We are a consumer toy brand and want a programmable, remote-controlled tracked bulldozer, made for us under contract and sold as a construction kit for children of about eight and up.
The buyer's child builds it, drives it, opens it, drops it and changes the cells, so it has to stand up to all of that.

1. Volume: 50,000 a year. It is a middle-priced toy, and cost matters on every item.
2. Size with the cab shut: at most 270 mm long, 190 mm wide and 140 mm high. Mass: at most 800 g with cells.
3. It runs at 6 V on standard AA cells (IEC LR6), for at least an hour of driving per set.
4. It obeys our existing 38 kHz infrared handset from 5 m, drives both ways at three speeds, turns on the spot on short carpet, and stores and replays driving programs. It has lights and sound.
5. It reaches at least 0.25 m/s on a smooth floor and clears a rug edge 8 mm high.
6. It carries 100 g in its truck bed and pushes 200 g of blocks.
7. The cab opens by hand and survives being forced. A child who lifts the toy by its cab must not pull it open.
8. Wheels twisted or stalled by hand must not break the drive.
9. It takes 50 N on the roof, a 30 N knock on the blade and a 30 N landing on a wheel rim. It meets EN 71-1, including the 90 N tension test on the blade and the 0.85 m drop.
10. The cells are shut in to EN IEC 62115: opened only with a tool, and with no loose screw.
11. A child builds it with one cross-head screwdriver and at most 55 loose screws.
12. The maker is a toy moulder with a small assembly hall. Its tools may have up to four slides, with no overmoulding. Hand work before packing is limited to small sub-assemblies.

**Design reasoning**

## What the brief asks of the structure

Heights are from the floor; y runs rearward from midway between the axles. With cells and cargo I design for 785 g, or 7.7 N.

The hardest turn is on the spot on carpet. With friction of 1, axles 115 mm apart and tracks 143 mm apart:

- turning moment: 7.7 N × 115 mm / 4 = 0.22 N m
- pull per track: 0.22 N m / 0.143 m = 1.55 N
- wheel torque: 1.55 N × 29.3 mm = 0.045 N m

Pushing blocks adds about 1 N over both tracks, or 0.015 N m a side. The worst structural case is 90 N up or down on the blade's lip.

## Where the heavy things go

| Choice | Taken | Rejected, and why |
|---|---|---|
| Steering | one motor for each track | one motor with steering clutches: more mechanism, and the tracks can't easily run against each other |
| Cells | four in a row, low between the drives | in the truck bed: they take the room of board and cargo, and raise the centre of mass |
| Reduction | four spur stages of 3:1 | two stages of 9:1: a 90-tooth wheel at module 0.5 is 45 mm across and reaches down to 10.5 mm, below the chassis floor at 18.5 mm |
| | | worm: poor efficiency costs running time, and it locks when the toy is pushed |
| Track tension | belt moulded short | sprung idler: more pieces on each side |

The cells lie crosswise. Their pack is 59.7 mm wide and fits between motor housings 66 mm apart. A level gear train would put the motors at 33 mm height, in the pack, whose lid reaches 34 mm. The train therefore rises 18° toward the motor, which lifts the motor's cradle 1.9 mm clear of the lid. Rear drive places the motors under the main board, so their leads are short.

## Torque from motor to floor

Each side has a size 130 motor: 9,000 rpm unloaded, 0.004 N m at stall.

| Per side | Value |
|---|---|
| Ratio | 3⁴ = 81 |
| Stall torque at the wheel | 0.004 × 81 × 0.9⁴ = 0.21 N m |
| Rated, a third of that | 0.07 N m |
| Needed, turning and pushing together | 0.06 N m, plus the belt's own drag |
| Unloaded speed | 111 rpm × 2π × 29.3 mm = 0.34 m/s |

The gears widen with their torque, from 1.7 to 5.4 mm. The compound gears turn on 2 mm steel pins held at both ends.

A child can twist a wheel harder than the motor can. A slip clutch therefore sits between gearbox and wheel: six sprung fingers ride over six lobes. Each finger lifts 0.6 mm, at an estimated 4.7 N. On 40° flanks with friction of 0.2, that gives 6 × 4.7 N × tan 51° × 7.6 mm = 0.26 N m. The last gear then sees 0.26 N m / 7.5 mm = 35 N at its teeth.

The wheel's 8 mm journal runs in the outer housing, so track pull and landings don't bend the gearbox shaft. A 30 N landing on the rim acts 15 mm outside the bearing. On the hollow journal's 44 mm³ that is 10 MPa.

## Keeping the tracks on

The belt's path round the wheels is 2 × 115 + 2π × 29.3 = 414 mm. It is moulded 2 mm shorter, which replaces a tensioner. Once it is stretched on, its eighteen inner teeth stand 23.0 mm apart and meet eight ribs on each wheel. The teeth are 21 mm long and run in a 22 mm groove between the rims, which keeps the belt on in a turn.

## A blade that gets pulled

Two channel arms, 10.6 × 12.9 mm, run 25 mm into the chassis nose. Each has one screw, and its heel is trapped between a rib and a pad. At the screw, each arm carries 90 N × 47 mm / 2 = 2.1 N m. On 106 mm³, with the screw hole taken out, that is 20 MPa, about half of what ABS yields at. Ribs on the blade's back bear on the nose in line with webs inside it.

## A cab that opens and comes off

The cab tips forward 73° on two sprung pins. Their 45° cone ends let it click on, and let it spring off if it is forced past its stop. A fixed hinge pin would put that whole force on its bracket. A barbed tab at the rear holds the cab shut. I estimate release at 14 to 26 N, depending on friction, against the toy's 8 N. The open cab uncovers the two front screws of the truck bed.

## Cells that stay in

The cover is a ribbed pan 4.5 mm deep, with two tabs that lap a ledge by 3.9 mm. Its M2.5 screw has a 1.7 mm neck in a 2.0 mm hole, so it can't fall out, and it runs in a brass insert. Dividers between the cells tie the pack's contact walls together against the springs. Shoulders beside each contact keep the flat end of a reversed cell off it.

## Electronics and leads

One board in the truck bed carries the controller, two motor bridges, the switch and seven keyed sockets. Each bridge has a resettable fuse that holds 0.35 A and trips at 0.7 A, so a 1 A stall is cut off. Program steps are timed; there are no encoders. Motor and battery leads rise through a 24 × 34 mm hatch in the deck. The lamp leads hang in a loop, so they can be plugged in before the bed's top is set down. The speaker faces down and sounds through grilles in the bed's floor and the underside.

## Materials and processes

At 50,000 a year, moulding suits every plastic piece.

| Pieces | Material | Process and what it asks |
|---|---|---|
| Chassis, housings, gear cases, wheels, cab and its hinge, bed, switch cover, blade, battery pack | ABS | injection moulding; walls mostly 1.6 to 1.8 mm, drafted; slides for windows, slots, vents and lamps, and core pins for the holes in blade arms, housing lugs and cab brackets |
| Compound and output gears, clutch fingers, cab pins | acetal | injection moulding; gates sunk or placed clear of running faces |
| Motor pinion, wheel nut | PA6 | injection moulding |
| Tracks | TPE | injection moulding; four slides free the tread |
| Lamp lenses | PC | injection moulding |
| Battery contacts | steel DC01, nickel-plated | stamping |
| Springs | spring steel | coiling |
| Main board | FR4 | etched, placed and soldered |

Motors, gear pins, LEDs, receiver, speaker, switch, connectors, screws and insert are bought.

## Building and servicing it

A pinion is 6.3 mm across and can't pass the gear case's 6.15 mm motor hole, so it is pressed on with the motor already in its case. This, the insert, the cover's captive screw, solder joints and the LEDs' hot melt are done before packing. The child then builds:

1. wheels, gearboxes and drives;
2. the battery pack into the chassis bottom, with each drive hung on two dowels, so that both hands are free to close the chassis;
3. the bed's floor, speaker, board and bed top;
4. cab, blade and tracks;
5. cells and cover.

The clutch needs no alignment: lobes that land on fingers click home at the first turn. To reach the board later, the child tips the cab and takes out the four screws of the bed's top.

## Check against the brief

| Need | Verdict |
|---|---|
| 1 Volume, cost | moulding suits the volume; not costed: tools, pieces and hand work must be priced before release |
| 2 Size | met with the cab shut: 236.5 × 172 × 125.5 mm, within 270 × 190 × 140 mm |
| 2 Mass | met on estimate: 615 g budgeted, nearer 685 g by volume, of 800 g |
| 3 6 V; one hour | 6 V met; running time to be tested |
| 4 Handset reach, carpet turn, programs | to be tested; turning takes 0.045 of the rated 0.07 N m, before belt drag, which is to be measured |
| 4 Both ways, three speeds, lights, sound | lamps and speaker are drawn, the motor bridges only specified; the board's circuit is still to be drawn and its software to be written |
| 5 Speed | 0.34 m/s unloaded; to be tested with belt drag |
| 5 Rug edge | clearance met: the lowest point, the blade's lip, is 10.3 mm up, the edge 8 mm; climbing the edge to be tested |
| 6 Carry and push | to be tested; pushing straight takes 0.015 N m a side, before belt drag |
| 7 Cab | estimated hold at least 14 N, against 8 N in a still lift; jerks, opening and forcing to be tested |
| 8 Twisted wheels | to be tested; depends on the clutch, and tooth stress at 35 N is to be worked out first |
| 9 Loads, tension, drop | arms 20 MPa, journal 10 MPa, both without notches; roof load and blade knock to be worked out; whole toy to be tested |
| 10 Cell cover | captive screw and tool met; drop to be tested |
| 11 Screws | met: 48 loose of at most 55, three kinds, one screwdriver |
| 12 Tools and hand work | met: four slides at most, no overmoulding; hand work is only pinions, inserts, cover screws, soldering and hot melt |

Weak spots that stay open:

- With friction of 0.1 the clutch slips at 0.22 N m, barely above stall. If it slips in driving, its fingers must be thicker.
- Timed programs drift as the cells run down. The buyer has yet to say how much is allowed; a tight limit needs encoders.
- The belt has no adjustment if it stretches. Its creep must be measured; if it goes slack, it needs a sprung idler.
- The cab catch's hold varies with friction. If a lift opens it, the tab must be stiffer.
- Nothing is sealed; overlapping lips only keep fluff out.

design.py (build123d, millimetres) builds the pieces and their assembly, and ends with product, the parts list, where each made piece names the folder of its shop programs. Its other words: bodies: what moves as one, the first standing still; joins: how the copies of a body hold; joints: a tree, each at 0 in the pose drawn; holds_by: the pair that keeps a setting, or hand, or load; stops: copies that meet at the end of a range; couples: gears, screws, belts and cables; followers: pushed along until they touch; rolls: how it runs on the floor; springs: their two ends; cables: drawn only; order: each copy with the way it comes from, and how far; show: about six seconds of the product at work; along: threaded on before the wire is fixed; limbs: a latch, tab or flap that bends as part of its piece; carries: the load of its use; yearly: how many are made in a year; spec: the ratings, loads, sizes and flows of such a product; drives: what moves each axis; tools: tool points with their payload. Part 1 of 3:

FILE: design.py
"""Programmable tracked toy bulldozer. +x is its left, -y its front. Shells are drawn on the vehicle's own grid."""

import math
from functools import cache

from build123d import *


UP, DOWN, LEFT, RIGHT, AHEAD, ASTERN = (0, 0, 1), (0, 0, -1), (1, 0, 0), (-1, 0, 0), (0, -1, 0), (0, 1, 0)

# ---------------------------------------------------------------- mouldings and screws
WALL, SKIN, RIB = 1.6, 1.8, 1.2
DRAFT, CORE_DRAFT = 1.0, 0.6
PLAY = 0.2
SCREW_D, SHORT, LONG = 2.6, 8, 14  # thread-forming screws
PILOT, CLEAR, BOSS_D, WELL_D, WELL_WALL = 2.1, 2.9, 5.4, 5.8, 1.4
FLANGE_D = 10  # head of the idler screws

# ---------------------------------------------------------------- running gear
AXLE_Y, AXLE_Z, TRACK_X = 57.5, 33, 71.5
WHEEL_R, WHEEL_HALF, DRUM_R, RIM_W, WHEEL_RIBS = 28.5, 14, 25.7, 3, 8
RIB_ROOT, RIB_CREST = 2.6, 0.9
DISH_R, DISH_FLOOR, DISH_LINES = 25.2, 1.3, 4
COVER_R, COVER_Z, COVER_DISH_R = 21.2, 4, 15
BAR_L, BAR_W, BAR_Z = 34, 7.5, 6
WHEEL_SCREW_R, WHEEL_WELL = 18, 4.5
SPIGOT_R = 23.5  # ring that centres the wheel's halves
JOURNAL_D, JOURNAL_END, JOURNAL_FLATS, FLATS_L = 8, 14.2, 5.6, 3.4
IDLER_RELIEF = 8.7  # the flats run free in it, so that an idler bears on its round only
WHEEL_WEB, THRUST = 2.4, 2.8
END_PLAY = 0.3
BELT_W, CARCASS, TREAD, TREAD_EDGE = 29, 1.6, 2.9, 1.2
# Teeth and ribs have one pitch, 23.0 on the middle line of the carcass: eight go round a wheel, and the axles stand five apart.
BELT_TEETH, TOOTH_H, TOOTH_W, TOOTH_L, TOOTH_FLANK = 18, 2.4, 4.6, 21, 20
BELT_Y = AXLE_Y - 0.5  # the belt is drawn as moulded, 2 short of its way round: stretched on, it pulls with about 1.5 N
CHEVRONS, CHEVRON_START = 11, -3
CHEVRON = [(0, -8.5), (16.5, 13.5), (9.5, 13.5), (0, -1)]  # half a tread block: along the belt, across it

# ---------------------------------------------------------------- gearmotor
MODULE, PINION_TEETH, WHEEL_TEETH, STAGES = 0.5, 10, 30, 4
SHIFT, BACKLASH, PINION_TIP, WHEEL_TIP, TIP_GAP = 0.4, 0.05, 3.15, 7.8, 0.13
CENTRES = MODULE * (PINION_TEETH + WHEEL_TEETH) / 2
RATIO = (WHEEL_TEETH // PINION_TEETH) ** STAGES
GEAR_FACES, GEAR_GAP, GEAR_Z = (1.7, 1.7, 2.4, 5.4), 0.4, 2.5  # the wheels widen with their torque
GEAR_LEVELS = [GEAR_Z + sum(GEAR_FACES[:k]) + k * GEAR_GAP for k in range(STAGES)]
PINION_L, PINION_BORE, KNURL_L = 3, 1.9, 6
GEAR_PIN_D, GEAR_PIN_L, GEAR_PIN_IN = 2, 12, 2.4
GATE_R, GATE_WELL_D, GATE_WELL = 4.8, 2.4, 0.5  # a well under each compound gear's web sinks the gate's vestige, clear of the thrust faces
TRAIN_ANGLE = 18  # the line of shafts rises toward the motor
CASE_X, CASE_FLOOR, CASE_H, CASE_R, CASE_NOSE_R, CASE_WALL, LID_T = 34.8, 2, 15.3, 9.65, 5, 1.3, 1.5
CASE_SCREWS = (-11.8, 47)
CASE_KEYS = [(CASE_SCREWS[0], 0), (15, -5), (15, 5)]
OUTPUT_HUB_D, OUTPUT_STUB_D, STEM_D, STEM_FLATS = 8, 3.8, 5.6, 3.4
# Slip clutch: six lobes of the wheel nut lie between the sprung fingers of the shaft extender, and click past them at 0.26 N m, just above the motor's stall torque.
LOBES, LOBE_R, LOBE_CREST, LOBE_FLANK, LOBE_L = 6, 7.9, 0.5, 40, 1.4
NUT_R, NUT_HUB_R, NUT_H, NUT_FLOOR, NUT_WALL = 7.15, 5.3, 8.8, 1.5, 1.25
FINGER_R, FINGER_ROOT, FINGER_TIP, FINGER_GAP = 7.3, 1.8, 1.45, 1.8  # inside radius at the tips; thickness at both ends; slot
EXTENDER_R, EXTENDER_H, EXTENDER_STEP, EXTENDER_FLOOR, EXTENDER_STEM = 9, 12.8, 0.7, 1.5, 4.4
MOTOR_D, MOTOR_FLATS, MOTOR_L, MOTOR_SHAFT = 20, 15, 25, 9.5  # size 130 can
MOTOR_Y = AXLE_Y - STAGES * CENTRES * math.cos(math.radians(TRAIN_ANGLE))
MOTOR_Z = AXLE_Z + STAGES * CENTRES * math.sin(math.radians(TRAIN_ANGLE))
MOTOR_RPM, MOTOR_STALL_NM, MESH_EFFICIENCY = 9000, 0.004, 0.9

# ---------------------------------------------------------------- motor housings
POD_IN, POD_SPLIT, POD_OUT, POD_RIM, POD_LIP = 33, 41, 55.5, 2.2, 1.5
POD_OUTLINE = [(-69, 23.5), (-46, 23.5), (-39, 30), (23, 30), (50, 19.5), (76, 19.5), (76, 46), (54, 60.5), (-65, 60.5), (-69, 57)]
POD_CHAMFER = ((43, 0, 60.5), (0.64, 0, 1))
POD_SCREWS = [(-58, 47), (-14, 39), (55, 49)]
LUG_SPAN, LUG_T, LUG_L = (52, 66), 2.4, 14.5  # from the middle of the chassis, fore and aft
LUG_DOWEL_X, DOWEL_D = 21.4, 2.4  # a drive hangs on two dowels and leans on two pads while the chassis is closed

# ---------------------------------------------------------------- chassis
FLOOR_Z, SPLIT_Z, DECK_Z = 18.5, 35, 61.5
NOSE_X, NOSE_Y, NOSE_BACK, TAIL_Y, CHASSIS_DRAFT = 46, -97, -69.5, 78, 2
CHASSIS_SCREWS = [(x, y) for x in (-26.5, 26.5) for y in (-61, 61)]
BLADE_SCREWS = [(x, -91) for x in (-24, 24)]
NOSE_WEBS = (15.7, 32.2)  # on both sides of each arm; the blade's shoulders bear in line with them
BED_EARS, BED_MOUNT = [(x, -23) for x in (-22, 22)], (0, 73.7)  # the ears lie under the cab, which is tipped to reach their screws
POD_PADS, POD_PAD_W, POD_PAD_Z = (-46, 46), 8, 57  # the motor housings lean on them under load, which spares the lugs
HATCH, LEAD_Y, LEAD_SLOT_W = (24, -8, 26), -1.8, 16  # the leads are drawn up through the deck once the chassis is shut
DECK_RIBS, DECK_RIB_Y, DECK_RIB_Z = (13.5, 19, 25.5), (-18, 52), 55.3  # bridge the hatch and the notches for the motors
SPINE_SLOPE = ((0, -70, 50), (0, -1.15, 1))
PLINTH_X, PLINTH_Y, GUSSET_L = 16.5, (-88.5, -68), 24

# ---------------------------------------------------------------- blade
BLADE_X, BLADE_BACK, BLADE_TOP, BLADE_LOW, BLADE_LIP, BLADE_R, BLADE_T = 60.5, -99.5, 55.5, 10.5, -140, 31, 2
CHEEK_EDGE = [(-101.5, 55.5), (-103, 47.5), (-107, 38), (-112, 31), (-120, 25.5), (-129, 22.5), (-140, 21)]
LIP_NOTCH = (28, 48, 1.5)
TAB_X, TAB_Z, TAB_Y = 14, (53.5, 57.5), (-101.8, -95)
BLADE_EDGE_R, CHEEK_BLEND = 0.7, 1.5
ARM_W, ARM_Z, ARM_END, ARM_FLOOR, ARM_HEEL = 10.6, 22, -72, 1.8, -74.5  # an arm's heel lies between a rib and a pad of the chassis
SHOULDER = [(-104, 47), (-97.05, 38), (-97.05, SPLIT_Z), (-96.53, 20), (-114, 14.5)]  # ribs of the back that bear on the chassis nose: y, z

# ---------------------------------------------------------------- cab
# Wings and bonnet, one row a station: y, half width at the rim, rim height, top height, shoulder width and height, lean.
WING_ROWS = [(-94, 30.5, 53, 59.5, 9, 4, 0.12), (-80, 34, 61, 67.5, 6, 5, 0.12), (-67, 38, 66, 76.5, 7, 7, 0.12),
             (-54, 41.5, 69, 84, 8, 9, 0.12), (-41, 43.5, 70.5, 90, 9, 11, 0.12), (-28, 45, 71, 94.5, 11, 14, 0.12),
             (-15, 45.5, 71, 96.5, 11, 15, 0.11), (-2, 45.5, 70.5, 94, 9, 13, 0.09), (11, 45, 70, 86, 7, 10, 0.07), (24, 44, 69.5, 76, 6, 5, 0.07)]
CAB_NOSE = ((0, -92.3, 54), (0, -1, 0.2))
WING_TAIL = ((0, 11.5, 70), (0, 1, 0.08))
NOSE_NOTCH, NOSE_NOTCH_R = [(25, 50), (18, 58.3)], 2
SCREEN = ((0, -52, 111.7), (0, -1, 0.62))
CAB_SIDE = ((20.5, -46, 116.5), (1, -0.3, 0.265))
CAB_FACETS = [SCREEN, CAB_SIDE, ((0, -44, 119.7), (0, 0.06, 1)), ((0, -49.5, 115.8), (0, -0.7, 1)), ((20.5, -46, 116.8), (0.8, -0.2, 1))]
CAB_REAR, CAB_EDGE_R, RECESS = -17, 2, 0.6
PANEL = [(16, 73.5), (20.5, 77.5), (18.3, 114)]  # half the riveted panel: x, z
SLOT_W, SLOT_H, SLOT_Z, SLOT_PITCH, SLOTS = 28, 4.5, 80.3, 6.6, 4
RIVET_D, RIVET_H = 1.7, 0.5
RIVET_TOP, RIVET_LOW, RIVET_FOOT = (16, 111.7), (18.6, 78.3), (15.5, 75.3)
WINDOW_PANEL = [(-44.5, 114.5), (-27, 114.5), (-28.5, 99.5), (-41, 94), (-43.5, 90.3), (-61.5, 82.3), (-63.5, 84)]
WINDOW = [(-53, 101), (-28.1, 106.5), (-29, 99.9), (-41.4, 94.4), (-43.9, 90.8), (-61.4, 83), (-62.8, 84.1)]
WINDOW_RIVETS = [(-49, 105), (-45.7, 108.7), (-42.9, 112.5), (-38.4, 112.5), (-33.9, 112.5), (-29.4, 112.5)]
CAB_TRAY = [(29, -86), (38.5, -57), (41, -41), (42.5, -10)]
CAB_FLOOR = (-77, -18.3)
LINER = [((0, -68.5, 63), (0, -1, 0.03)), ((29, 0, 63), (1, 0, 0.03)), ((0, 0, 109), (0, 0, 1)), ((0, -20.5, 63), (0, 1, 0.03))]
CAB_FRONT_SCREWS = [(x, -72.5) for x in (-20, 20)]
CAB_PILOTS = (10.5, 10.5, 14, 14)  # depths
CAB_REAR_SCREWS, CAB_WELL_Z = [(x, -30) for x in (-34.5, 34.5)], 76

# ---------------------------------------------------------------- cab connector
PIVOT_Y, PIVOT_Z, CAB_TILT = -82, 54, 73
# The pins end in cones of 45 degrees, which hold about 30 N and don't lock in their guides: the cab clicks on, and springs off unharmed if it is forced past its stop.
PIN_D, PIN_FLANGE_D, PIN_FLANGE_T, PIN_L, PIN_CONE, PIN_NUB, PIN_TRAVEL = 5, 6.4, 1.5, 7.9, 1.8, 6.8, 2.4  # the nubs guide the spring, which would buckle
PIN_CONE_ANGLE = 45
BARREL_R, BARREL_END, TONGUE_T = 4.6, 5.5, 1.4
PIN_X = PLINTH_X - BARREL_END
CONNECTOR_SCREWS = [(x, -73.8) for x in (-10, 10)]
CONNECTOR_DOWELS, CONNECTOR_DOWEL_D = [(x, -73.8) for x in (-3.5, 3.5)], 2  # on the chassis top, through both halves
BRACKET_W, BRACKET_R, BRACKET_PAD = 6, 5.5, 4
EYE_D, EYE_DEEP, EYE_RAMP = 5.4, 2, (2.4, 2.1)  # the ramp round the eye, radial and axial, pushes the pin back
PIN_SPRING_D, PIN_SPRING_WIRE, PIN_SPRING_FREE = 4.4, 0.45, 29
PIN_SPRING_L = 2 * (PIN_X - PIN_FLANGE_T)
# The catch that keeps the cab shut: a tab of its rear wall, with a barb under the deck. It lets go at about 18 N: it carries the toy, which takes 8,
# and a pull of about 15 N on the rims of the wings frees it.
CATCH_W, CATCH_T, CATCH_SLIT, CATCH_ROOT, CATCH_TIP = 24, 2, 2.6, 75, 54
CATCH_BARB, CATCH_PLAY, CATCH_HOLD, CATCH_SWING = 1.6, 0.15, 45, 5.5
CATCH_RIBS = (-8, 8)  # tie the tab's root to the roof and the front wall
CATCH_Y, CATCH_Z = LINER[-1][0][1], DECK_Z - WALL + 0.05

# ---------------------------------------------------------------- truck bed
BED_RIM = DECK_Z + WALL
ARCH_SIDE = ((32.5, 2, 116), (1, -0.15, 0.26))
BED_BACK = ((0, 95, 63), (0, 1, 0.12))  # a plain tailgate
BED_FRONT = ((0, -17.5, 63), (0, -1, 0.02))
WAIST = ((40.5, 0, 63), (1, 0, 0.03))
BED_FACETS = [BED_FRONT, ARCH_SIDE, ((32.5, 2, 116), (1, 0.19, 0.26)), WAIST, BED_BACK]
HIP_FACETS = [((43.5, 15, 63), (1, 0.14, 0.035)), ((42.8, 14.3, 86), (1, 0.26, 0.78)), ((0, 14, 63), (0, -1, 0.02)), ((0, 94, 63), (0, 1, 0.45)), ((0, 0, 96), (0, 0, 1))]
BED_PROFILE = [(-30, 118.5), (9, 117), (25, 109.5), (69, 97.5), (73, 97.5), (77, 101.5), (110, 101.5)]  # roof, side walls, tailgate: y, z
# A buttress behind the arch and a post at the tail stand out of each side.
BUTTRESS_FACETS = [((34.5, 2, 116), (1, 0.19, 0.26)), ((32.2, 2, 116), ARCH_SIDE[1]), ((40.2, 0, 63), WAIST[1]), ((0, 0, 103), UP), ((0, 16, 103), (0, 1, 0.95)), ((0, 34, 63), (0, 1, 0.03)), ((0, -2, 63), (0, -1, 0.03))]
POST_FACETS = [((33.8, 2, 116), (1, 0.19, 0.26)), ((25.6, 70, 93), (1, -0.5, 0.26)), ((0, 0, 100.8), UP), ((0, 72.5, 96.5), (0, -1, 1)), ((0, 94.6, 63), BED_BACK[1]), ((0, 66, 63), (0, -1, 0.03))]
BED_EDGE_R = 1.5
EAR_R, EAR_T, EAR_GUSSET = 4.2, 1.8, 5
TUB_Z = 88  # the floor of the tub, which has no opening
TUB_FACETS = [((20, 22, TUB_Z), (1, 0.07, -0.06)), ((0, 22, TUB_Z), (0, -1, -0.15)), ((0, 74, TUB_Z), (0, 1, -0.1)), ((0, 0, TUB_Z), (0, 0, -1))]
LAMP_X, LAMP_Y, LAMP_Z, LAMP_TOP, HOOD_WALL = 19.5, -5, 118, 125.5, 1.2
LAMP_HALF, LAMP_DEEP, LAMP_SLOPE, LAMP_LEAN = 11, 5, 0.35, 0.12
LAMP_WINDOW, BEZEL_W, BEZEL_DEEP = [(8.7, 118.5), (6.9, 123.9)], 0.45, 0.3
LENS_Z, LED_D, LED_FLANGE, LED_LEG = 115, 3, (3.8, 1), 1.3
LAMP_LOOP_R, LAMP_LOOP_Z = 5.5, (73, 91)  # the lamps' leads are about 100 long; their spare length hangs ahead of the board
FOOT_Z, FOOT_T, FOOT_W, LENS_HALF = 108.5, 1.4, 6.6, 8.6  # each lens has a foot; one screw in the roof clamps both
VENT = [(-13.5, 113), (-7.5, 113), (5, 93), (-9.5, 98.3), (-13.5, 106)]
VENT_PITCH, VENT_HOLE = 3, 1.9
RECEIVER_Y, RECEIVER_D, RECEIVER_H = 84, 8.5, 3.5
RECEIVER_BODY, RECEIVER_LEGS, RECEIVER_LEG_L, RECEIVER_PLATE, RECEIVER_SCREW = (10, 6.4, 7.4), (-2.54, 0, 2.54), 2, 1.2, 8.3  # screwed to the bed top by its small board
SPEAKER_Y, SPEAKER_D, SPEAKER_H, MAGNET_D = 55, 28, 5.5, 16  # it lies face down under the board, and sounds through the deck and the underside
GRILLE, FLOOR_GRILLE, GRILLE_SLOT, GRILLE_PITCH = (12, 19, 22, 19, 12), (34,) * 6, 2, 3.8
SWITCH_Y, SWITCH_TRAVEL, SWITCH_BODY, KNOB = 81, 3, (12.7, 6.7, 6.4), (3.9, 3, 5)  # its knob points through the tailgate
SWITCH_LEGS, SWITCH_LEG_Y, SWITCH_LEG_HOLE = (-4.7, 0, 4.7), SWITCH_Y - 1.6, 1.6
CAP_STEM, CAP_ROOM, CAP_FLANGE, CAP_L = (6.4, 5.5), 0.6, 3.4, 9  # the slot leaves room beyond both ends of the travel
TAIL_SCREWS, TAIL_WELL_Z = [(x, 84) for x in (-15.5, 15.5)], 85  # from below, behind the chassis

# ---------------------------------------------------------------- main board
BOARD_W, BOARD_L, BOARD_T, BOARD_Y, BOARD_Z = 60, 36, 1.6, 22, 70.5
BOARD_TOP = BOARD_Z + BOARD_T
BOARD_SCREWS, BOARD_DOWELS = [(x, 18) for x in (-26, 26)], [(x, 36) for x in (-15.5, 15.5)]
BOARD_R, NECK_W, NECK_END = 2, 16, SWITCH_Y + SWITCH_BODY[2]  # a neck carries the switch to the tail, and holds the speaker down
SWITCH_Z, SPEAKER_Z = BOARD_TOP + SWITCH_BODY[1] / 2, BOARD_Z - SPEAKER_H
SOCKET_Y = 8.5
JST_PH, JST_XH = (2, 1.9, 4.5, 6, 8), (2.5, 2.4, 5.75, 7, 9.8)  # pitch, width beyond the poles, depth, height, height with the plug
SOCKETS = {"right lamp": (-24, 2, JST_PH), "right motor": (-16.5, 2, JST_PH), "battery": (-8.8, 2, JST_XH), "receiver": (0, 3, JST_PH),
           "speaker": (8.2, 2, JST_PH), "left motor": (16.5, 2, JST_PH), "left lamp": (24, 2, JST_PH)}  # x, poles, series

# ---------------------------------------------------------------- battery pack
PACK_Y, PACK_Z, PACK_H = -15, 17, 15.4
CELL_D, CELL_L, CELL_PITCH, CELL_Z = 14.3, 50.3, 16, 7.6  # IEC LR6
CELL_YS = [(k - 1.5) * CELL_PITCH for k in range(4)]
CELL_WAYS = list(zip(CELL_YS, (1, -1, 1, -1)))  # the way that each plus pole points
CELL_SPRING_D, CELL_SPRING_WIRE, CELL_SPRING_L, CELL_SPRING_FREE = 5, 0.5, 4.4, 7
CONTACT_T, CONTACT_Z, TAIL_Y_OFFSET, TAIL_W, TAIL_H = 0.4, 2, -4.6, 3.4, 5.5
DIMPLE_D, DIMPLE_H = 2.4, 0.6  # meets a cell's plus pip, or centres a spring
CONTACT_X = (CELL_L + CELL_SPRING_L + DIMPLE_H) / 2
GUIDE_Z, GUIDE_HALF, GUIDE_PLAY = 6.4, 1.9, 0.12  # each plate stands in two edge slots, and the lid keeps it there
DIVIDER_T, DIVIDER_SHORT = 1.3, 0.8  # between the cells; those of the pack's bottom tie its walls against the springs, and rise short of the plates
COMB_DEEP, PIP_GAP = 8.8, 6.4  # the lid's end combs stand 0.6 proud of the dimples: a pip reaches between them, the flat end of a reversed cell doesn't
SIGN_X, SIGN_L, SIGN_W, SIGN_H = 20, 5, 1.2, 0.3  # plus and minus, raised in the bay
BAY_X, BAY_Y = CONTACT_X + CONTACT_T, 2 * CELL_PITCH
PACK_X, PACK_END, PACK_TOE = BAY_X + SKIN, BAY_Y + WALL, -40
PACK_SCREWS, PACK_EARS = [(0, -36.3), (0, 38.3)], [(8, -44), (-14, 50), (14, 50)]
PACK_FEET = [(-17, PACK_TOE), (17, PACK_TOE), (-22, PACK_END), (22, PACK_END)]  # ribs that stand on the chassis floor
CLIP_X, CLIP_H = -21, 4.5  # forks on the lid keep the battery lead out of the chassis joint
DOOR_T, DOOR_DEEP, DOOR_DRAFT, DOOR_RIBS = 1.5, 4.5, 8, (-21, -12.5, -4, 4, 12.5, 21)  # a ribbed pan, which takes the cells in a drop
DOOR_TABS, DOOR_TAB_W, DOOR_TAB_T, DOOR_TAB_END, DOOR_SLIDE = (-16, 16), 14, 2, -37.8, 4.2
# The cover's screw is captive (EN IEC 62115): its neck runs in a hole smaller than its thread, and the thread backs into the tube above that hole.
COVER_SCREW_D, COVER_SCREW_L, COVER_NECK_D, COVER_NECK_L, COVER_HOLE = 2.5, 8, 1.7, 4.8, 2
COVER_SEAT, COVER_FLOOR, DOOR_CUP, INSERT_D, INSERT_L = -1.9, 1.3, 3, 3.5, 4
PACK_PAD, PACK_MID = 1, 9.5  # the rear boss takes a screw from above and the insert from below

ON_FLOOR = (Align.CENTER, Align.CENTER, Align.MIN)


# ================================================================ features that many pieces share
def slope(angle):
    return math.tan(math.radians(angle))


def both_sides(half):
    """A symmetric outline from its half with x > 0."""
    return [*half, *((-x, y) for x, y in reversed(half) if x)]


def oblong(x0, x1, y0, y1):
    return [(x0, y0), (x1, y0), (x1, y1), (x0, y1)]


def outline(points, corner=0.0, inset=0.0):
    """A polygon with rounded corners, set in by inset."""
    with BuildSketch() as sketch:
        Polygon(*points, align=None)
        if corner:
            fillet(sketch.vertices(), corner)
        if inset:
            offset(amount=-inset, kind=Kind.INTERSECTION)
    return sketch.sketch


def drafted(shape, start, end, draft=DRAFT, plane=Plane.XY):
    """A sketch or polygon drawn at height start over the plane and extruded to end, narrowing by the draft."""
    face = (outline(shape) if isinstance(shape, list) else shape).face()
    solid = Solid.extrude(face, (0, 0, end - start))
    if draft:
        sides = [side for side in solid.faces() if side.bounding_box().size.Z > 0.01]
        solid = solid.draft(sides, Plane((0, 0, 0), z_dir=(0, 0, end - start)), draft)
    return plane.offset(start).location * solid


def across(points, x0, x1):
    """A side outline (y, z) extruded along x."""
    return drafted(points, x0, x1, 0, Plane.YZ)


def lengthwise(points, y0, y1, draft=0):
    """A front outline (x, z) extruded along y."""
    return drafted(points, -y0, -y1, draft, Plane.XZ)


def peg(at, d, length, way=UP, draft=0.0):
    """A round feature of diameter d at its start, which widens along its way by the draft."""
    plane = Plane(at, z_dir=way)
    return Solid.make_cone(d / 2, d / 2 + length * slope(draft), length, plane) if draft else Solid.make_cylinder(d / 2, length, plane)


def boss(tip, length, way):
    """A screw boss, from its tip to its root."""
    return peg(tip, BOSS_D, length, way, CORE_DRAFT)


def pilot(mouth, depth, way):
    """The cored hole of a thread-forming screw, with its lead-in."""
    return peg(mouth, PILOT + 0.1, depth, way, -CORE_DRAFT) + peg(mouth, PILOT + 0.7, 0.4, way, -45)


def well(tip, length, way):
    """The outside of a screw well, from the face that is clamped to its root."""
    return peg(tip, WELL_D + 2 * WELL_WALL, length, way, CORE_DRAFT)


def well_bore(tip, length, way, floor=WELL_WALL):
    """The room for screw and driver in a well."""
    return peg(Vector(tip) + Vector(way) * floor, WELL_D, length - floor, way, CORE_DRAFT) + peg(tip, CLEAR, floor, way)


def turned(points):
    """A section (r, z) revolved about z."""
    with BuildPart() as part:
        with BuildSketch(Plane.XZ):
            Polygon(*points, align=None)
        revolve(axis=Axis.Z)
    return part.part.solid()


def flatted(d, flats):
    """A circle with two flats."""
    with BuildSketch() as sketch:
        Circle(d / 2)
        Rectangle(2 * d, flats, mode=Mode.INTERSECT)
    return sketch.sketch


def behind(solid, facet, inset=0.0):
    """What is left of a solid behind a facet, which is a point and an outward direction."""
    return solid.split(Plane(facet[0], z_dir=facet[1]).offset(-inset), Keep.BOTTOM)


def faceted(facets, inset=0.0, z0=50, z1=140, symmetric=True):
    """The body between z0 and z1 that lies behind all the facets and their mirror images."""
    solid = Solid.make_box(200, 260, z1 - z0, Plane((-100, -130, z0)))
    for (x, y, z), (i, j, k) in facets:
        for side in (1, -1) if i and symmetric else (1,):
            solid = behind(solid, ((side * x, y, z), (side * i, j, k)), inset)
    return solid


def on_facet(facet, inset=0.0, x=None, y=None, z=None):
    """The point of a facet that has the two given coordinates."""
    plane = Plane(facet[0], z_dir=facet[1]).offset(-inset)
    return plane.intersect(Axis((x or 0, y or 0, z or 0), (x is None, y is None, z is None)))


def rounded_above(solid, z, radius):
    """The solid with all edges rounded that reach above z."""
    return solid.fillet(radius, [edge for edge in solid.edges() if edge.bounding_box().max.Z > z])


def mirrored(shapes):
    return [*shapes, *(shape.mirror(Plane.YZ) for shape in shapes)]


# ================================================================ wheels and tracks (z is the axle, outward)
def drum_ribs(way):
    """The ribs that push the track's teeth, from one rim to the middle of the wheel. Their narrow crests shed a tooth that lands on them."""
    rib = drafted([(r, hand * wide / 2) for r, wide, hand in ((DRUM_R - 0.6, RIB_ROOT, -1), (WHEEL_R - 0.4, RIB_CREST, -1), (WHEEL_R - 0.4, RIB_CREST, 1), (DRUM_R - 0.6, RIB_ROOT, 1))],
                  way * (WHEEL_HALF - RIM_W), 0, CORE_DRAFT)
    return [Rot(Z=360 / WHEEL_RIBS * k) * rib for k in range(WHEEL_RIBS)]


def wheel_screws(z):
    return [(0, side * WHEEL_SCREW_R, z) for side in (-1, 1)]


def make_wheel_inside():
    rim, bore = RIM_W - WHEEL_HALF, DRUM_R - WALL
    with BuildPart() as part:
        add(turned([(0, 0), (SPIGOT_R - 0.6, 0), (SPIGOT_R - 0.6, 1.7), (SPIGOT_R - 0.3, 2), (SPIGOT_R + 0.3, 2), (SPIGOT_R + 0.6, 1.7), (SPIGOT_R + 0.6, 0),
                    (DRUM_R, 0), (DRUM_R + 0.2, rim), (WHEEL_R, rim), (WHEEL_R, -WHEEL_HALF), (bore + 1, -WHEEL_HALF), (bore + 0.2, 1 - WHEEL_HALF), (bore, -WHEEL_WEB),
                    (JOURNAL_D / 2 + SKIN, -WHEEL_WEB), (JOURNAL_D / 2 + SKIN, -THRUST), (JOURNAL_D / 2, -THRUST),
                    (JOURNAL_D / 2 - 0.12, 0.4 - JOURNAL_END), (JOURNAL_D / 2 - 0.5, -JOURNAL_END), (0, -JOURNAL_END)]))
        fillet(part.faces().filter_by(Plane.XY).filter_by_position(Axis.Z, -WHEEL_HALF - 0.01, -WHEEL_HALF + 0.01)[0].outer_wire().edges(), 1)
        add(drum_ribs(-1))
        for side in (-1, 1):  # flats for the wheel nut
            add(drafted(oblong(-5, 5, side * JOURNAL_FLATS / 2, side * 6), -JOURNAL_END, FLATS_L - JOURNAL_END, 0), mode=Mode.SUBTRACT)
        add([well(at, WHEEL_WELL, UP) for at in wheel_screws(-WHEEL_WELL - WELL_WALL)])
        add([peg(at, BOSS_D + PLAY, WHEEL_WELL, UP, CORE_DRAFT) for at in wheel_screws(-WHEEL_WELL)], mode=Mode.SUBTRACT)
        add([peg(at, CLEAR, 2, DOWN) for at in wheel_screws(-WHEEL_WELL)], mode=Mode.SUBTRACT)
        add([pilot((0, 0, -JOURNAL_END), SHORT + 1, UP), peg((0, 0, -4), 4.6, 4, UP, DRAFT)], mode=Mode.SUBTRACT)
    return part.part


def grip_bar(inset, z0):
    return drafted(outline(oblong(-BAR_L / 2, BAR_L / 2, -BAR_W / 2, BAR_W / 2), 2.5, inset), z0, BAR_Z - inset, 2)


def make_wheel_outside():
    rim, seat = WHEEL_HALF - RIM_W, COVER_R + 0.15
    with BuildPart() as part:
        add(turned([(0, 0), (SPIGOT_R - 0.8, 0), (SPIGOT_R - 0.7, 4), (SPIGOT_R + 0.7, 4), (SPIGOT_R + 0.8, 0), (DRUM_R, 0), (DRUM_R + 0.2, rim), (WHEEL_R, rim),
                    (WHEEL_R, WHEEL_HALF), (DISH_R, WHEEL_HALF), (seat, COVER_Z), (seat, DISH_FLOOR), (0, DISH_FLOOR)]))
        fillet(part.faces().sort_by(Axis.Z)[-1].edges(), 1)
        add(drum_ribs(1))
        add(grip_bar(0, DISH_FLOOR))
        fillet(part.faces().filter_by(Plane.XY).filter_by_position(Axis.Z, BAR_Z - 0.01, BAR_Z + 0.01).edges(), 1)
        add(grip_bar(DISH_FLOOR, 0), mode=Mode.SUBTRACT)
        line = lengthwise([(seat, COVER_Z), (seat + 0.35, COVER_Z), (DISH_R + 0.35, WHEEL_HALF - 0.8), (DISH_R + 1, WHEEL_HALF - 0.3), (WHEEL_R, WHEEL_HALF - 0.3), (WHEEL_R, WHEEL_HALF + 1), (seat, WHEEL_HALF + 1)], -0.3, 0.3)
        add([Rot(Z=360 / DISH_LINES * k) * line for k in range(DISH_LINES)], mode=Mode.SUBTRACT)
        add([peg(at, BOSS_D + 0.3, DISH_FLOOR) for at in wheel_screws(0)], mode=Mode.SUBTRACT)
    return part.part


def make_wheel_cover():
    under = COVER_Z - RIB
    with BuildPart() as part:
        add(turned([(0, DISH_FLOOR), (COVER_DISH_R - 0.6, DISH_FLOOR), (COVER_DISH_R + 0.6, under), (COVER_R - RIB, under), (COVER_R - RIB, DISH_FLOOR), (COVER_R - 0.3, DISH_FLOOR),
                    (COVER_R, DISH_FLOOR + 0.3), (COVER_R, COVER_Z), (COVER_DISH_R, COVER_Z), (COVER_DISH_R - 1.2, DISH_FLOOR + RIB), (0, DISH_FLOOR + RIB)]))
        add([peg(at, BOSS_D - 0.1, WHEEL_WELL + under, UP, CORE_DRAFT) for at in wheel_screws(-WHEEL_WELL)])
        add([pilot(at, WHEEL_WELL + under, UP) for at in wheel_screws(-WHEEL_WELL)], mode=Mode.SUBTRACT)
        add(drafted(outline(oblong(-BAR_L / 2, BAR_L / 2, -BAR_W / 2, BAR_W / 2), 2.5, -0.15), 0, BAR_Z, 0), mode=Mode.SUBTRACT)
    return part.part


def on_belt(s, r):
    """The point s along the track's loop of radius r, from the top of the front wheel rearward, and the outward direction there."""
    run, half = 2 * BELT_Y, 2 * BELT_Y + math.pi * r
    laps, s = divmod(s, half)
    turn = max(s - run, 0) / r
    out = Vector(math.sin(turn), math.cos(turn))
    way = -1 if laps % 2 else 1
    return (Vector(min(s, run) - BELT_Y, 0) + out * r) * way, out * way


def belt_frame(s, r):
    at, out = on_belt(s, r)
    return Plane(at, x_dir=(out.Y, -out.X, 0), z_dir=out)


def belt_loop(r0, r1, crown=0.0):
    """A band from r0 to r1 round both wheels, crowned across its width."""
    with BuildSketch(Plane.YZ) as section:
        with BuildLine():
            Polyline((r1, -BELT_W / 2), (r0, -BELT_W / 2), (r0, BELT_W / 2), (r1, BELT_W / 2))
            ThreePointArc((r1, BELT_W / 2), (r1 + crown, 0), (r1, -BELT_W / 2)) if crown else Line((r1, BELT_W / 2), (r1, -BELT_W / 2))
        make_face()
    face = section.sketch.face()
    run = Pos(X=-BELT_Y) * Solid.extrude(face, (2 * BELT_Y, 0, 0))
    end = Pos(X=-BELT_Y) * Solid.revolve(face, 180, Axis.Z)
    return run.fuse(end, Rot(Z=180) * run, Rot(Z=180) * end)


def chevron(s, side):
    """One V-shaped tread block, open toward one edge."""
    r = WHEEL_R + CARCASS
    frame = belt_frame(s, r)
    corners = [*CHEVRON, *((-along, over) for along, over in reversed(CHEVRON[1:-1]))]
    with BuildSketch() as sketch:
        Polygon(*((frame.to_local_coords(on_belt(s + along, r)[0]).X, side * over) for along, over in corners), align=None)
        tips = sketch.vertices().filter_by_position(Axis.X, -0.01, 0.01).sort_by(Axis.Y)[::side]
        fillet(tips[0], 4)
        fillet(sketch.vertices().filter_by_position(Axis.X, -0.01, 0.01), 1.5)
    return drafted(sketch.sketch, -7, TREAD + 1, 0, frame)


@cache
def make_track():
    r = WHEEL_R + CARCASS
    step = (4 * BELT_Y + 2 * math.pi * r) / CHEVRONS / 2
    neutral = WHEEL_R + CARCASS / 2  # the teeth are evenly spaced on the line that keeps its length as the belt bends
    pitch = (4 * BELT_Y + 2 * math.pi * neutral) / BELT_TEETH
    layer = belt_loop(r - 0.5, r + TREAD_EDGE, TREAD - TREAD_EDGE)
    root, tip = -CARCASS / 4, -CARCASS / 2 - TOOTH_H
    tooth = drafted(oblong(-TOOTH_W, TOOTH_W, -TOOTH_L / 2, TOOTH_L / 2), root, tip, 10) & drafted(oblong(-TOOTH_W / 2, TOOTH_W / 2, -TOOTH_L, TOOTH_L), root, tip, TOOTH_FLANK)
    with BuildPart() as part:
        add(belt_loop(WHEEL_R, r))
        add([chevron(CHEVRON_START + k * step, 1 if k % 2 else -1) & layer for k in range(2 * CHEVRONS)])
        add([belt_frame(TOOTH_W + k * pitch, neutral).location * tooth for k in range(BELT_TEETH)])
    return part.part


def round_clutch(shape):
    return [Rot(Z=360 / LOBES * k) * shape for k in range(LOBES)]


NUT_FACE = NUT_FLOOR + FLATS_L


def make_wheel_nut():
    """Sits on the flats of a driven wheel's journal. Its inner face keeps the wheel in; its rim reaches over the bearing and carries the lobes."""
    shoulder, flare = NUT_FACE - NUT_FLOOR, 1 / slope(LOBE_FLANK)
    lobe = drafted([(LOBE_R - deep, hand * (LOBE_CREST / 2 + deep * flare)) for deep, hand in ((1.2, -1), (0, -1), (0, 1), (1.2, 1))], NUT_H, shoulder, 0)
    ramp = turned([(0, shoulder + 1), (NUT_R - 0.3, shoulder + 1), (LOBE_R + 0.01, NUT_H - LOBE_L), (LOBE_R + 0.03, NUT_H), (0, NUT_H)])  # leads the lobes in between the fingers
    with BuildPart() as part:
        add(turned([(CLEAR / 2, 0), (NUT_HUB_R - 0.4, 0), (NUT_HUB_R, 0.4), (NUT_HUB_R + 0.05, shoulder - 0.6), (NUT_R - 0.1, shoulder + 0.6), (NUT_R, NUT_H),
                    (NUT_R - NUT_WALL, NUT_H), (NUT_R - NUT_WALL - 0.05, NUT_FACE), (CLEAR / 2, NUT_FACE)]))
        add(round_clutch(lobe & ramp))
        add([drafted(flatted(JOURNAL_D, JOURNAL_FLATS + PLAY), NUT_FACE, NUT_FLOOR, CORE_DRAFT), peg((0, 0, NUT_FACE), JOURNAL_D + PLAY, 0.5, DOWN, -45)], mode=Mode.SUBTRACT)
    return part.part


def make_shaft_extender():
    """A slotted cup on a flatted stem. Its fingers stand free of load until the clutch slips."""
    floor, hub = EXTENDER_STEP + EXTENDER_FLOOR, OUTPUT_HUB_D / 2
    slot = [(FINGER_R - 0.7, FINGER_GAP / 2 + 0.7), (FINGER_R + 0.1, FINGER_GAP / 2), (EXTENDER_R + 1, FINGER_GAP / 2)]
    with BuildPart() as part:
        add(turned([(0, 0), (hub, 0), (hub + EXTENDER_STEP, EXTENDER_STEP), (EXTENDER_R, EXTENDER_STEP), (FINGER_R + FINGER_TIP, EXTENDER_H), (FINGER_R + 0.3, EXTENDER_H), (FINGER_R, EXTENDER_H - 0.4),
                    (EXTENDER_R - FINGER_ROOT, floor + 0.4), (EXTENDER_R - FINGER_ROOT - 0.4, floor), (hub - 0.5, floor), (hub - 1.3, floor - 0.8), (0, floor - 0.8)]))
        add(round_clutch(drafted([*slot, *((r, -side) for r, side in reversed(slot))], EXTENDER_H, floor, CORE_DRAFT)), mode=Mode.SUBTRACT)
        add(drafted(flatted(STEM_D, STEM_FLATS), 0, -EXTENDER_STEM, CORE_DRAFT))
        chamfer(part.faces().sort_by(Axis.Z)[0].edges(), 0.6)
    return part.part


# ================================================================ gearmotor (x runs from the output shaft to the motor, z outward)
def gear_outline(teeth):
    """Involute teeth of 20 degrees with fully rounded roots, the first on +x. Pinions are shifted out and wheels in by the same amount."""
    shift, tip, mate = (SHIFT, PINION_TIP, WHEEL_TIP) if teeth == PINION_TEETH else (-SHIFT, WHEEL_TIP, PINION_TIP)
    pressure, pitch_r, root = math.radians(20), MODULE * teeth / 2, CENTRES - mate - TIP_GAP
    base = pitch_r * math.cos(pressure)
    half = (MODULE * (math.pi / 2 + 2 * shift * math.tan(pressure)) - BACKLASH) / 2 / pitch_r + math.tan(pressure) - pressure

    def flank(r, side, tooth):
        roll = math.acos(min(base / r, 1))
        angle = 2 * math.pi * tooth / teeth + side * (half - math.tan(roll) + roll)
        return r * math.cos(angle), r * math.sin(angle)

    with BuildSketch() as sketch:
        with BuildLine():
            for k in range(teeth):
                for side in (-1, 1):
                    ThreePointArc(*(flank(r, side, k) for r in (base, (base + tip) / 2, tip)))
                RadiusArc(flank(tip, -1, k), flank(tip, 1, k), -tip)
                ThreePointArc(flank(base, 1, k), flank(root, 0, k + 0.5), flank(base, -1, k + 1))
        make_face()
    return sketch.sketch


def make_pinion():
    with BuildPart() as part:
        extrude(gear_outline(PINION_TEETH), PINION_L, dir=UP)
        Cylinder(PINION_BORE / 2, PINION_L, align=ON_FLOOR, mode=Mode.SUBTRACT)  # pressed on the knurl of the motor's 2 mm shaft
    return part.part


def gear_length(k):
    """A compound gear's pinion spans the next wheel. The first gear is the same piece as the second."""
    k = max(k, 1)
    return GEAR_FACES[k] + GEAR_GAP + GEAR_FACES[k + 1] + GEAR_GAP * (k < 2)


def compound(k):
    with BuildPart() as part:
        extrude(gear_outline(WHEEL_TEETH).rotate(Axis.Z, 180 / WHEEL_TEETH), GEAR_FACES[k], dir=UP)
        extrude(gear_outline(PINION_TEETH), gear_length(k), dir=UP)
        Cylinder((GEAR_PIN_D + 0.15) / 2, gear_length(k), align=ON_FLOOR, mode=Mode.SUBTRACT)
        add(peg((0, GATE_R, GATE_WELL), GATE_WELL_D, GATE_WELL, DOWN, 10), mode=Mode.SUBTRACT)
    return part.part


def make_compound_gear():
    return compound(1)


def make_third_gear():
    return compound(2)


OUTPUT_Z, OUTPUT_FACE = GEAR_LEVELS[-1], GEAR_FACES[-1]
OUTPUT_TOP = CASE_H + LID_T + PLAY


def make_output_gear():
    with BuildPart() as part:
        extrude(gear_outline(WHEEL_TEETH), OUTPUT_FACE, dir=UP)
        Cylinder(OUTPUT_HUB_D / 2 + 1, OUTPUT_FACE + PLAY, align=ON_FLOOR)
        Cylinder(OUTPUT_HUB_D / 2, OUTPUT_TOP - OUTPUT_Z, align=ON_FLOOR)
        add(peg((0, 0, 0), OUTPUT_STUB_D, OUTPUT_Z - CASE_FLOOR - PLAY, DOWN, -CORE_DRAFT))
        add(peg((0, 0, 0), 2.6, OUTPUT_Z - PLAY, DOWN))
        chamfer(part.faces().sort_by(Axis.Z)[0].edges(), 0.3)
        add(drafted(flatted(STEM_D + PLAY, STEM_FLATS + PLAY), OUTPUT_TOP - OUTPUT_Z, WALL, CORE_DRAFT), mode=Mode.SUBTRACT)
        chamfer(part.faces().sort_by(Axis.Z)[-1].inner_wires()[0].edges(), 0.5)
    return part.part


def gear_seats():
    """For each compound gear: its place along the case, and the heights of its underside, its top and its pin's foot."""
    return [((STAGES - 1 - k) * CENTRES, z, z + gear_length(k), max(z - GEAR_PIN_IN, CASE_FLOOR / 2)) for k, z in enumerate(GEAR_LEVELS[:-1])]


def case_outline(inset=0.0):
    """Round the gears, and narrower round the pinion."""
    with BuildSketch() as sketch:
        with Locations(((STAGES - 1) * CENTRES / 2, 0)):
            SlotCenterToCenter((STAGES - 1) * CENTRES, 2 * (CASE_R - inset))
        with Locations(((STAGES - 0.5) * CENTRES, 0)):
            SlotCenterToCenter(CENTRES, 2 * (CASE_NOSE_R - inset))
        if not inset:
            with Locations(*((u, 0) for u in CASE_SCREWS)):
                Circle(3.1)
        fillet([v for v in sketch.vertices() if 0.1 < abs(v.Y) < CASE_R - inset - 0.1 and abs(v.X - STAGES * CENTRES) > 0.1], 1)
    return sketch.sketch


def make_gear_case():
    with BuildPart() as part:
        add(drafted(case_outline(), CASE_H, 0, CORE_DRAFT))
        add(drafted(case_outline(CASE_WALL), CASE_H, CASE_FLOOR, CORE_DRAFT), mode=Mode.SUBTRACT)
        for u, z, _, foot in gear_seats():
            add(peg((u, 0, z - 0.15), 3.9, z - 1, DOWN, CORE_DRAFT))
            add(peg((u, 0, z), GEAR_PIN_D + 0.05, z - foot, DOWN), mode=Mode.SUBTRACT)
        add([peg((0, 0, 0), 2.8, CASE_FLOOR), peg((STAGES * CENTRES, 0, 0), 6.15, CASE_FLOOR)], mode=Mode.SUBTRACT)  # output journal, motor's pilot
        add([peg((u, v, 0), 3.1, CASE_FLOOR) for u, v in CASE_KEYS[1:]], mode=Mode.SUBTRACT)
        for u in CASE_SCREWS:
            add([pilot((u, 0, CASE_H), 9.5, DOWN), peg((u, 0, 0), 3.1, 3)], mode=Mode.SUBTRACT)
    return part.part


def make_gear_lid():
    with BuildPart() as part:
        extrude(case_outline(), LID_T, dir=UP)
        for u, _, top, foot in gear_seats():
            face, pin_top = top + 0.15 - CASE_H, foot + GEAR_PIN_L + PLAY - CASE_H
            add(peg((u, 0, face), 3.9, max(pin_top + 1, LID_T / 2) - face, UP, CORE_DRAFT * (pin_top < 0)))
            add([peg((u, 0, face), GEAR_PIN_D + 0.05, pin_top - face), peg((u, 0, face), GEAR_PIN_D + 0.5, 0.3, UP, -45)], mode=Mode.SUBTRACT)
        add([peg((u, 0, 0), SCREW_D + 0.1, LID_T) for u in CASE_SCREWS], mode=Mode.SUBTRACT)
        Cylinder((OUTPUT_HUB_D + PLAY) / 2, LID_T, align=ON_FLOOR, mode=Mode.SUBTRACT)
    return part.part


def make_gear_pin():
    with BuildPart() as part:
        Cylinder(GEAR_PIN_D / 2, GEAR_PIN_L, align=ON_FLOOR)
        chamfer(part.edges().filter_by(GeomType.CIRCLE), 0.2)
    return part.part


MOTOR_TAG_X, MOTOR_TAG_L = 7.5, 3


def make_motor():
    with BuildPart() as part:
        extrude(flatted(MOTOR_D, MOTOR_FLATS), MOTOR_L, dir=DOWN)
        add([peg((0, 0, 0), 6, 1.6), peg((0, 0, -MOTOR_L), 10, 2, DOWN)])
        with Locations(*((side * MOTOR_TAG_X, 0, -MOTOR_L - MOTOR_TAG_L) for side in (-1, 1))):
            Box(0.4, 2, MOTOR_TAG_L, align=ON_FLOOR)
        add(peg((0, 0, 1.6), 2.05, MOTOR_L + 1.6, DOWN), mode=Mode.SUBTRACT)
    return part.part


def make_motor_shaft():
    with BuildPart() as part:
        add(peg((0, 0, MOTOR_SHAFT), 2, MOTOR_SHAFT + MOTOR_L - 0.1, DOWN))
        chamfer(part.faces().sort_by(Axis.Z)[-1].edges(), 0.3)
        groove = drafted([(0.88, 0), (1.1, -0.2), (1.1, 0.2)], GEAR_Z - PLAY, GEAR_Z - PLAY + KNURL_L, 0)
        add([Rot(Z=turn) * groove for turn in range(0, 360, 36)], mode=Mode.SUBTRACT)
    return part.part


# ================================================================ motor housings (drawn for the left side)
def side_frame(side, x, y, z=AXLE_Z, angle=0):
    """A frame on the left (1) or right (-1) side, x from the middle, its z outward and its x rearward, turned up by angle."""
    return Plane((side * x, y, z), x_dir=(0, math.cos(math.radians(angle)), math.sin(math.radians(angle))), z_dir=(side, 0, 0)).location


def gearbox_frame(side):
    return side_frame(side, CASE_X, AXLE_Y, angle=180 - TRAIN_ANGLE)


def pod_half(end, inset=0.0, start=POD_SPLIT):
    return drafted(outline(POD_OUTLINE, 4, inset), start, end, DRAFT, Plane.YZ)


def motor_cup(grow, x0, x1):
    return drafted(Pos(MOTOR_Y, MOTOR_Z) * flatted(MOTOR_D + 2 * grow, MOTOR_FLATS + 2 * grow), x0, x1, CORE_DRAFT, Plane.YZ)


MOTOR_BACK = CASE_X - MOTOR_L
CUP_GAP, CUP_NOTCH_R = 0.4, 5
LUGS = [(x, y) for x, y in CHASSIS_SCREWS if x > 0]


def lug_span(y, grow=0.0):
    return sorted(math.copysign(end, y) for end in (LUG_SPAN[0] - grow, LUG_SPAN[1] + grow))


@cache
def make_inner_housing_left():
    with BuildPart() as part:
        add([pod_half(POD_IN), pod_half(POD_SPLIT + POD_LIP, POD_RIM / 2 + 0.05)])
        add(motor_cup(CUP_GAP + WALL, POD_IN, MOTOR_BACK - WALL))
        add(pod_half(POD_IN + WALL, POD_RIM, POD_SPLIT + POD_LIP), mode=Mode.SUBTRACT)
        add(motor_cup(CUP_GAP, POD_IN + WALL, MOTOR_BACK - 0.1), mode=Mode.SUBTRACT)
        add([peg((MOTOR_BACK, MOTOR_Y, MOTOR_Z), 10.4, 3, RIGHT), across(oblong(MOTOR_Y - 8.8, MOTOR_Y + 8.8, MOTOR_Z - 1.8, MOTOR_Z + 1.8), 0, MOTOR_BACK)], mode=Mode.SUBTRACT)
        for u, v in CASE_KEYS:  # pegs that key the gear case
            add([gearbox_frame(1) * peg((u, v, 0), 5, 1, DOWN), gearbox_frame(1) * peg((u, v, 0), 2.95, 1.8, UP, -3)])
        for y, z in POD_SCREWS:
            add(well((POD_SPLIT, y, z), POD_SPLIT - POD_IN, RIGHT))
            add(well_bore((POD_SPLIT, y, z), POD_SPLIT - POD_IN, RIGHT), mode=Mode.SUBTRACT)
        for x, y in LUGS:  # clamped between the chassis halves
            thicker = (POD_IN - x) * slope(CORE_DRAFT)
            add(drafted(oblong(*lug_span(y), SPLIT_Z - thicker + 0.05, SPLIT_Z + LUG_T + thicker), POD_IN, POD_IN - LUG_L, CORE_DRAFT, Plane.YZ))
            add([peg((x, y, SPLIT_Z - 1), CLEAR, LUG_T + 2), peg((LUG_DOWEL_X, y, SPLIT_Z - 1), DOWEL_D + 0.15, LUG_T + 2)], mode=Mode.SUBTRACT)
    return part.part


def make_inner_housing_right():
    with BuildPart() as part:
        add(make_inner_housing_left().mirror(Plane.YZ))
    return part.part


NOSE_END = TRACK_X - THRUST - END_PLAY
JOURNAL_X = TRACK_X - JOURNAL_END
NUT_X = JOURNAL_X - NUT_FLOOR
EXTENDER_X = CASE_X + OUTPUT_TOP + PLAY
BEARING_X = JOURNAL_X + FLATS_L + END_PLAY  # both bores start beyond the journal's flats
# Bearing noses: axle y, where the room behind the bearing ends, and its diameter. The rear one leaves the clutch's fingers room to spring.
BEARING_NOSES = [(-AXLE_Y, JOURNAL_X + END_PLAY, FLANGE_D + 1), (AXLE_Y, EXTENDER_X + EXTENDER_H + 0.6, 2 * (LOBE_R + FINGER_TIP + END_PLAY))]


def outer_housing_body(inset=0.0):
    """The outer housing's skin, or with inset the room in it."""
    body = behind(pod_half(POD_OUT - inset, POD_RIM if inset else 0), POD_CHAMFER, inset)
    return body if inset else body.fillet(1.2, [edge for edge in body.edges() if edge.bounding_box().min.X > POD_SPLIT + 1 and edge.bounding_box().size.X < 0.01 and edge.center().X > POD_OUT - 0.01])


def bearing_bore(y):
    return peg((NOSE_END, y, AXLE_Z), JOURNAL_D + PLAY, NOSE_END - BEARING_X, RIGHT, -CORE_DRAFT) + peg((NOSE_END, y, AXLE_Z), JOURNAL_D + 0.9, 0.5, RIGHT, -45)

@cache
def make_outer_housing_left():
    with BuildPart() as part:
        add(outer_housing_body())
        for y, start, room in BEARING_NOSES:
            add([peg((start + WALL, y, AXLE_Z), room + 2 * WALL, start + 2 * WALL - POD_OUT, RIGHT, 3), peg((NOSE_END, y, AXLE_Z), JOURNAL_D + 3.5, NOSE_END - start - 0.5, RIGHT, DRAFT)])
        add([outer_housing_body(WALL), pod_half(POD_SPLIT + POD_LIP + PLAY, POD_RIM / 2 - 0.05)], mode=Mode.SUBTRACT)
        for y, start, room in BEARING_NOSES:
            add(peg((start, y, AXLE_Z), room, start - POD_OUT + 2 * WALL, RIGHT, CORE_DRAFT), mode=Mode.SUBTRACT)
        add(peg((BEARING_X, AXLE_Y, AXLE_Z), 2 * (NUT_R - NUT_WALL - 0.45), NOSE_END - BEARING_X - 2, LEFT, CORE_DRAFT))  # the rear bearing stands in the nut's rim
        add([bearing_bore(-AXLE_Y), bearing_bore(AXLE_Y), peg((BEARING_X, -AXLE_Y, AXLE_Z), IDLER_RELIEF, FLATS_L + 1, RIGHT, CORE_DRAFT)], mode=Mode.SUBTRACT)
        for y, z in POD_SCREWS:
            add(boss((POD_SPLIT, y, z), POD_OUT - POD_SPLIT - 1, LEFT) & outer_housing_body(WALL / 2))
            add(pilot((POD_SPLIT, y, z), POD_OUT - POD_SPLIT - 2, LEFT), mode=Mode.SUBTRACT)
        for u, v in ((15, -5), (15, 5), (35.5, 0)):  # studs that hold the gearbox down
            add(gearbox_frame(1) * peg((u, v, CASE_H + LID_T + 0.05), 2, 3, UP, 3))
    return part.part


def make_outer_housing_right():
    with BuildPart() as part:
        add(make_outer_housing_left().mirror(Plane.YZ))
    return part.part


# ================================================================ chassis
def chassis_outline(inset=0.0):
    return outline(both_sides([(NOSE_X, NOSE_Y), (NOSE_X, NOSE_BACK), (POD_IN, NOSE_BACK), (POD_IN, TAIL_Y)]), 0, inset)


def chassis_plan(inset=0.0):
    with BuildSketch() as sketch:
        add(chassis_outline(inset))
        fillet([v for v in sketch.vertices() if abs(v.X) > POD_IN + 1 or v.Y > 0], 4 - inset)
        fillet([v for v in sketch.vertices() if abs(abs(v.X) - POD_IN + inset) < 0.01 and v.Y < 0], 0.5 + inset)
    return sketch.sketch


def chassis_tray(inset=0.0):
    tray = drafted(chassis_plan(inset), SPLIT_Z, FLOOR_Z + inset, CHASSIS_DRAFT)
    return tray if inset else tray.fillet(1.5, tray.faces().sort_by(Axis.Z)[0].edges())


def pack_opening():
    x, y = PACK_X + PLAY, PACK_END + PLAY
    return [(px, PACK_Y + py) for px, py in both_sides([(x, PACK_TOE - PLAY), (x, y), (5, y), (5, y + 13)])]


def arm_notch(x):
    return drafted(oblong(x - ARM_W / 2 - 0.5, x + ARM_W / 2 + 0.5, NOSE_Y - 3, NOSE_Y + 2.5), SPLIT_Z + 0.01, ARM_Z - 0.1)


def chassis_wells():
    """The tips of the chassis bottom's screw wells."""
    return [(x, y, SPLIT_Z) for x, y in CHASSIS_SCREWS] + [(x, y, ARM_Z) for x, y in BLADE_SCREWS]


def grille(lengths, z0, z1):
    """The slots under the speaker."""
    with BuildSketch() as sketch:
        for k, length in enumerate(lengths):
            with Locations((0, SPEAKER_Y + (k - (len(lengths) - 1) / 2) * GRILLE_PITCH)):
                SlotOverall(length, GRILLE_SLOT)
    return [drafted(slot, z0, z1, 0) for slot in sketch.faces()]


def arm_loss(y):
    """What the draft has taken off each face of a blade arm at y, counted from its screw."""
    return (y - BLADE_SCREWS[0][1]) * slope(CORE_DRAFT)


def nose_webs():
    """A cross wall behind the blade's arms, webs beside them, and a rib under each heel."""
    walls = [oblong(-POD_IN, POD_IN, NOSE_BACK - 1.7, NOSE_BACK - 0.4), *(oblong(side * x - 0.65, side * x + 0.65, NOSE_Y, NOSE_BACK - 1) for x in NOSE_WEBS for side in (-1, 1))]
    heels = mirrored([drafted(oblong(*NOSE_WEBS, ARM_HEEL - 0.8, ARM_HEEL + 0.8), ARM_Z + arm_loss(ARM_HEEL) - 0.03, FLOOR_Z + 1, 0)])
    return [drafted(wall, SPLIT_Z, FLOOR_Z + 1, -CORE_DRAFT) & chassis_tray(WALL / 2) for wall in walls] + heels


def dowel(at, d, length):
    """An upright locating pin with a pointed end."""
    return Pos(at) * turned([(0, 0), (d / 2, 0), (d / 2 - 0.02, length - 0.8), (d / 2 - 0.45, length), (0, length)])


def make_chassis_bottom():
    with BuildPart() as part:
        add(chassis_tray())
        add([drafted(oblong(-POD_IN, POD_IN, y - POD_PAD_W / 2, y + POD_PAD_W / 2), SPLIT_Z, FLOOR_Z + 2.5, CORE_DRAFT) for _, y in LUGS])
        add(chassis_tray(WALL), mode=Mode.SUBTRACT)
        add([well(tip, tip[2] - FLOOR_Z - 1, DOWN) for tip in chassis_wells()])
        add(nose_webs())
        add(mirrored([drafted(oblong(x, POD_IN, y - 3.4, y + 3.4), SPLIT_Z, FLOOR_Z + 1, -CORE_DRAFT) & chassis_tray(WALL / 2) for x, y in LUGS]))  # webs from the wells to the wall
        add(mirrored([peg((LUG_DOWEL_X, y, SPLIT_Z), DOWEL_D + 0.6, SPLIT_Z - FLOOR_Z - 1, DOWN, CORE_DRAFT) + dowel((LUG_DOWEL_X, y, SPLIT_Z), DOWEL_D, LUG_T + 1.2) for _, y in LUGS]))
        add([well_bore(tip, tip[2] - FLOOR_Z, DOWN) for tip in chassis_wells()], mode=Mode.SUBTRACT)
        for x, y in PACK_EARS:
            tip = (x, PACK_Y + y, PACK_Z + PACK_H)
            add(boss(tip, tip[2] - FLOOR_Z - 1, DOWN))
            add(pilot(tip, tip[2] - FLOOR_Z - WALL, DOWN), mode=Mode.SUBTRACT)
        add(drafted(oblong(-POD_IN + 2, POD_IN - 2, 41.3, 42.7), FLOOR_Z + 1, FLOOR_Z + 7, CORE_DRAFT))  # a cross rib, whose horns locate the chassis top
        add(mirrored([drafted(oblong(POD_IN - 6, POD_IN - 1.2, 41, 43), FLOOR_Z + 1, SPLIT_Z, CORE_DRAFT), drafted(oblong(POD_IN - 5.5, POD_IN - WALL - 0.15, 41.3, 42.7), SPLIT_Z, SPLIT_Z + 2.5, 5)]))
        add([drafted(pack_opening(), FLOOR_Z - 1, FLOOR_Z + WALL + 0.01, 0), *grille(FLOOR_GRILLE, FLOOR_Z - 1, FLOOR_Z + WALL + 1)], mode=Mode.SUBTRACT)
        add([arm_notch(x) for x, _ in BLADE_SCREWS], mode=Mode.SUBTRACT)
    return part.part


PLINTH_Z = PIVOT_Z - BARREL_R
ARM_TOP = SPLIT_Z - 0.1


def chassis_hood(inset=0.0):
    """The chassis top's spine, with the plinth of the cab connector in front."""
    spine = drafted(outline(oblong(-POD_IN, POD_IN, NOSE_BACK - 2, TAIL_Y), 4, inset), SPLIT_Z, DECK_Z - inset, CHASSIS_DRAFT)
    spine = behind(spine, SPINE_SLOPE, inset)
    plinth = drafted(outline(oblong(-PLINTH_X, PLINTH_X, PLINTH_Y[0], PLINTH_Y[1] + 4), 2.5, inset), SPLIT_Z, PLINTH_Z - inset)
    return spine + plinth


def chassis_boss_bores():
    """The cores that hollow the chassis top's long bosses from above."""
    return [peg((x, y, SPLIT_Z + LONG), 3, DECK_Z - SPLIT_Z - LONG, UP, CORE_DRAFT) for x, y in CHASSIS_SCREWS]
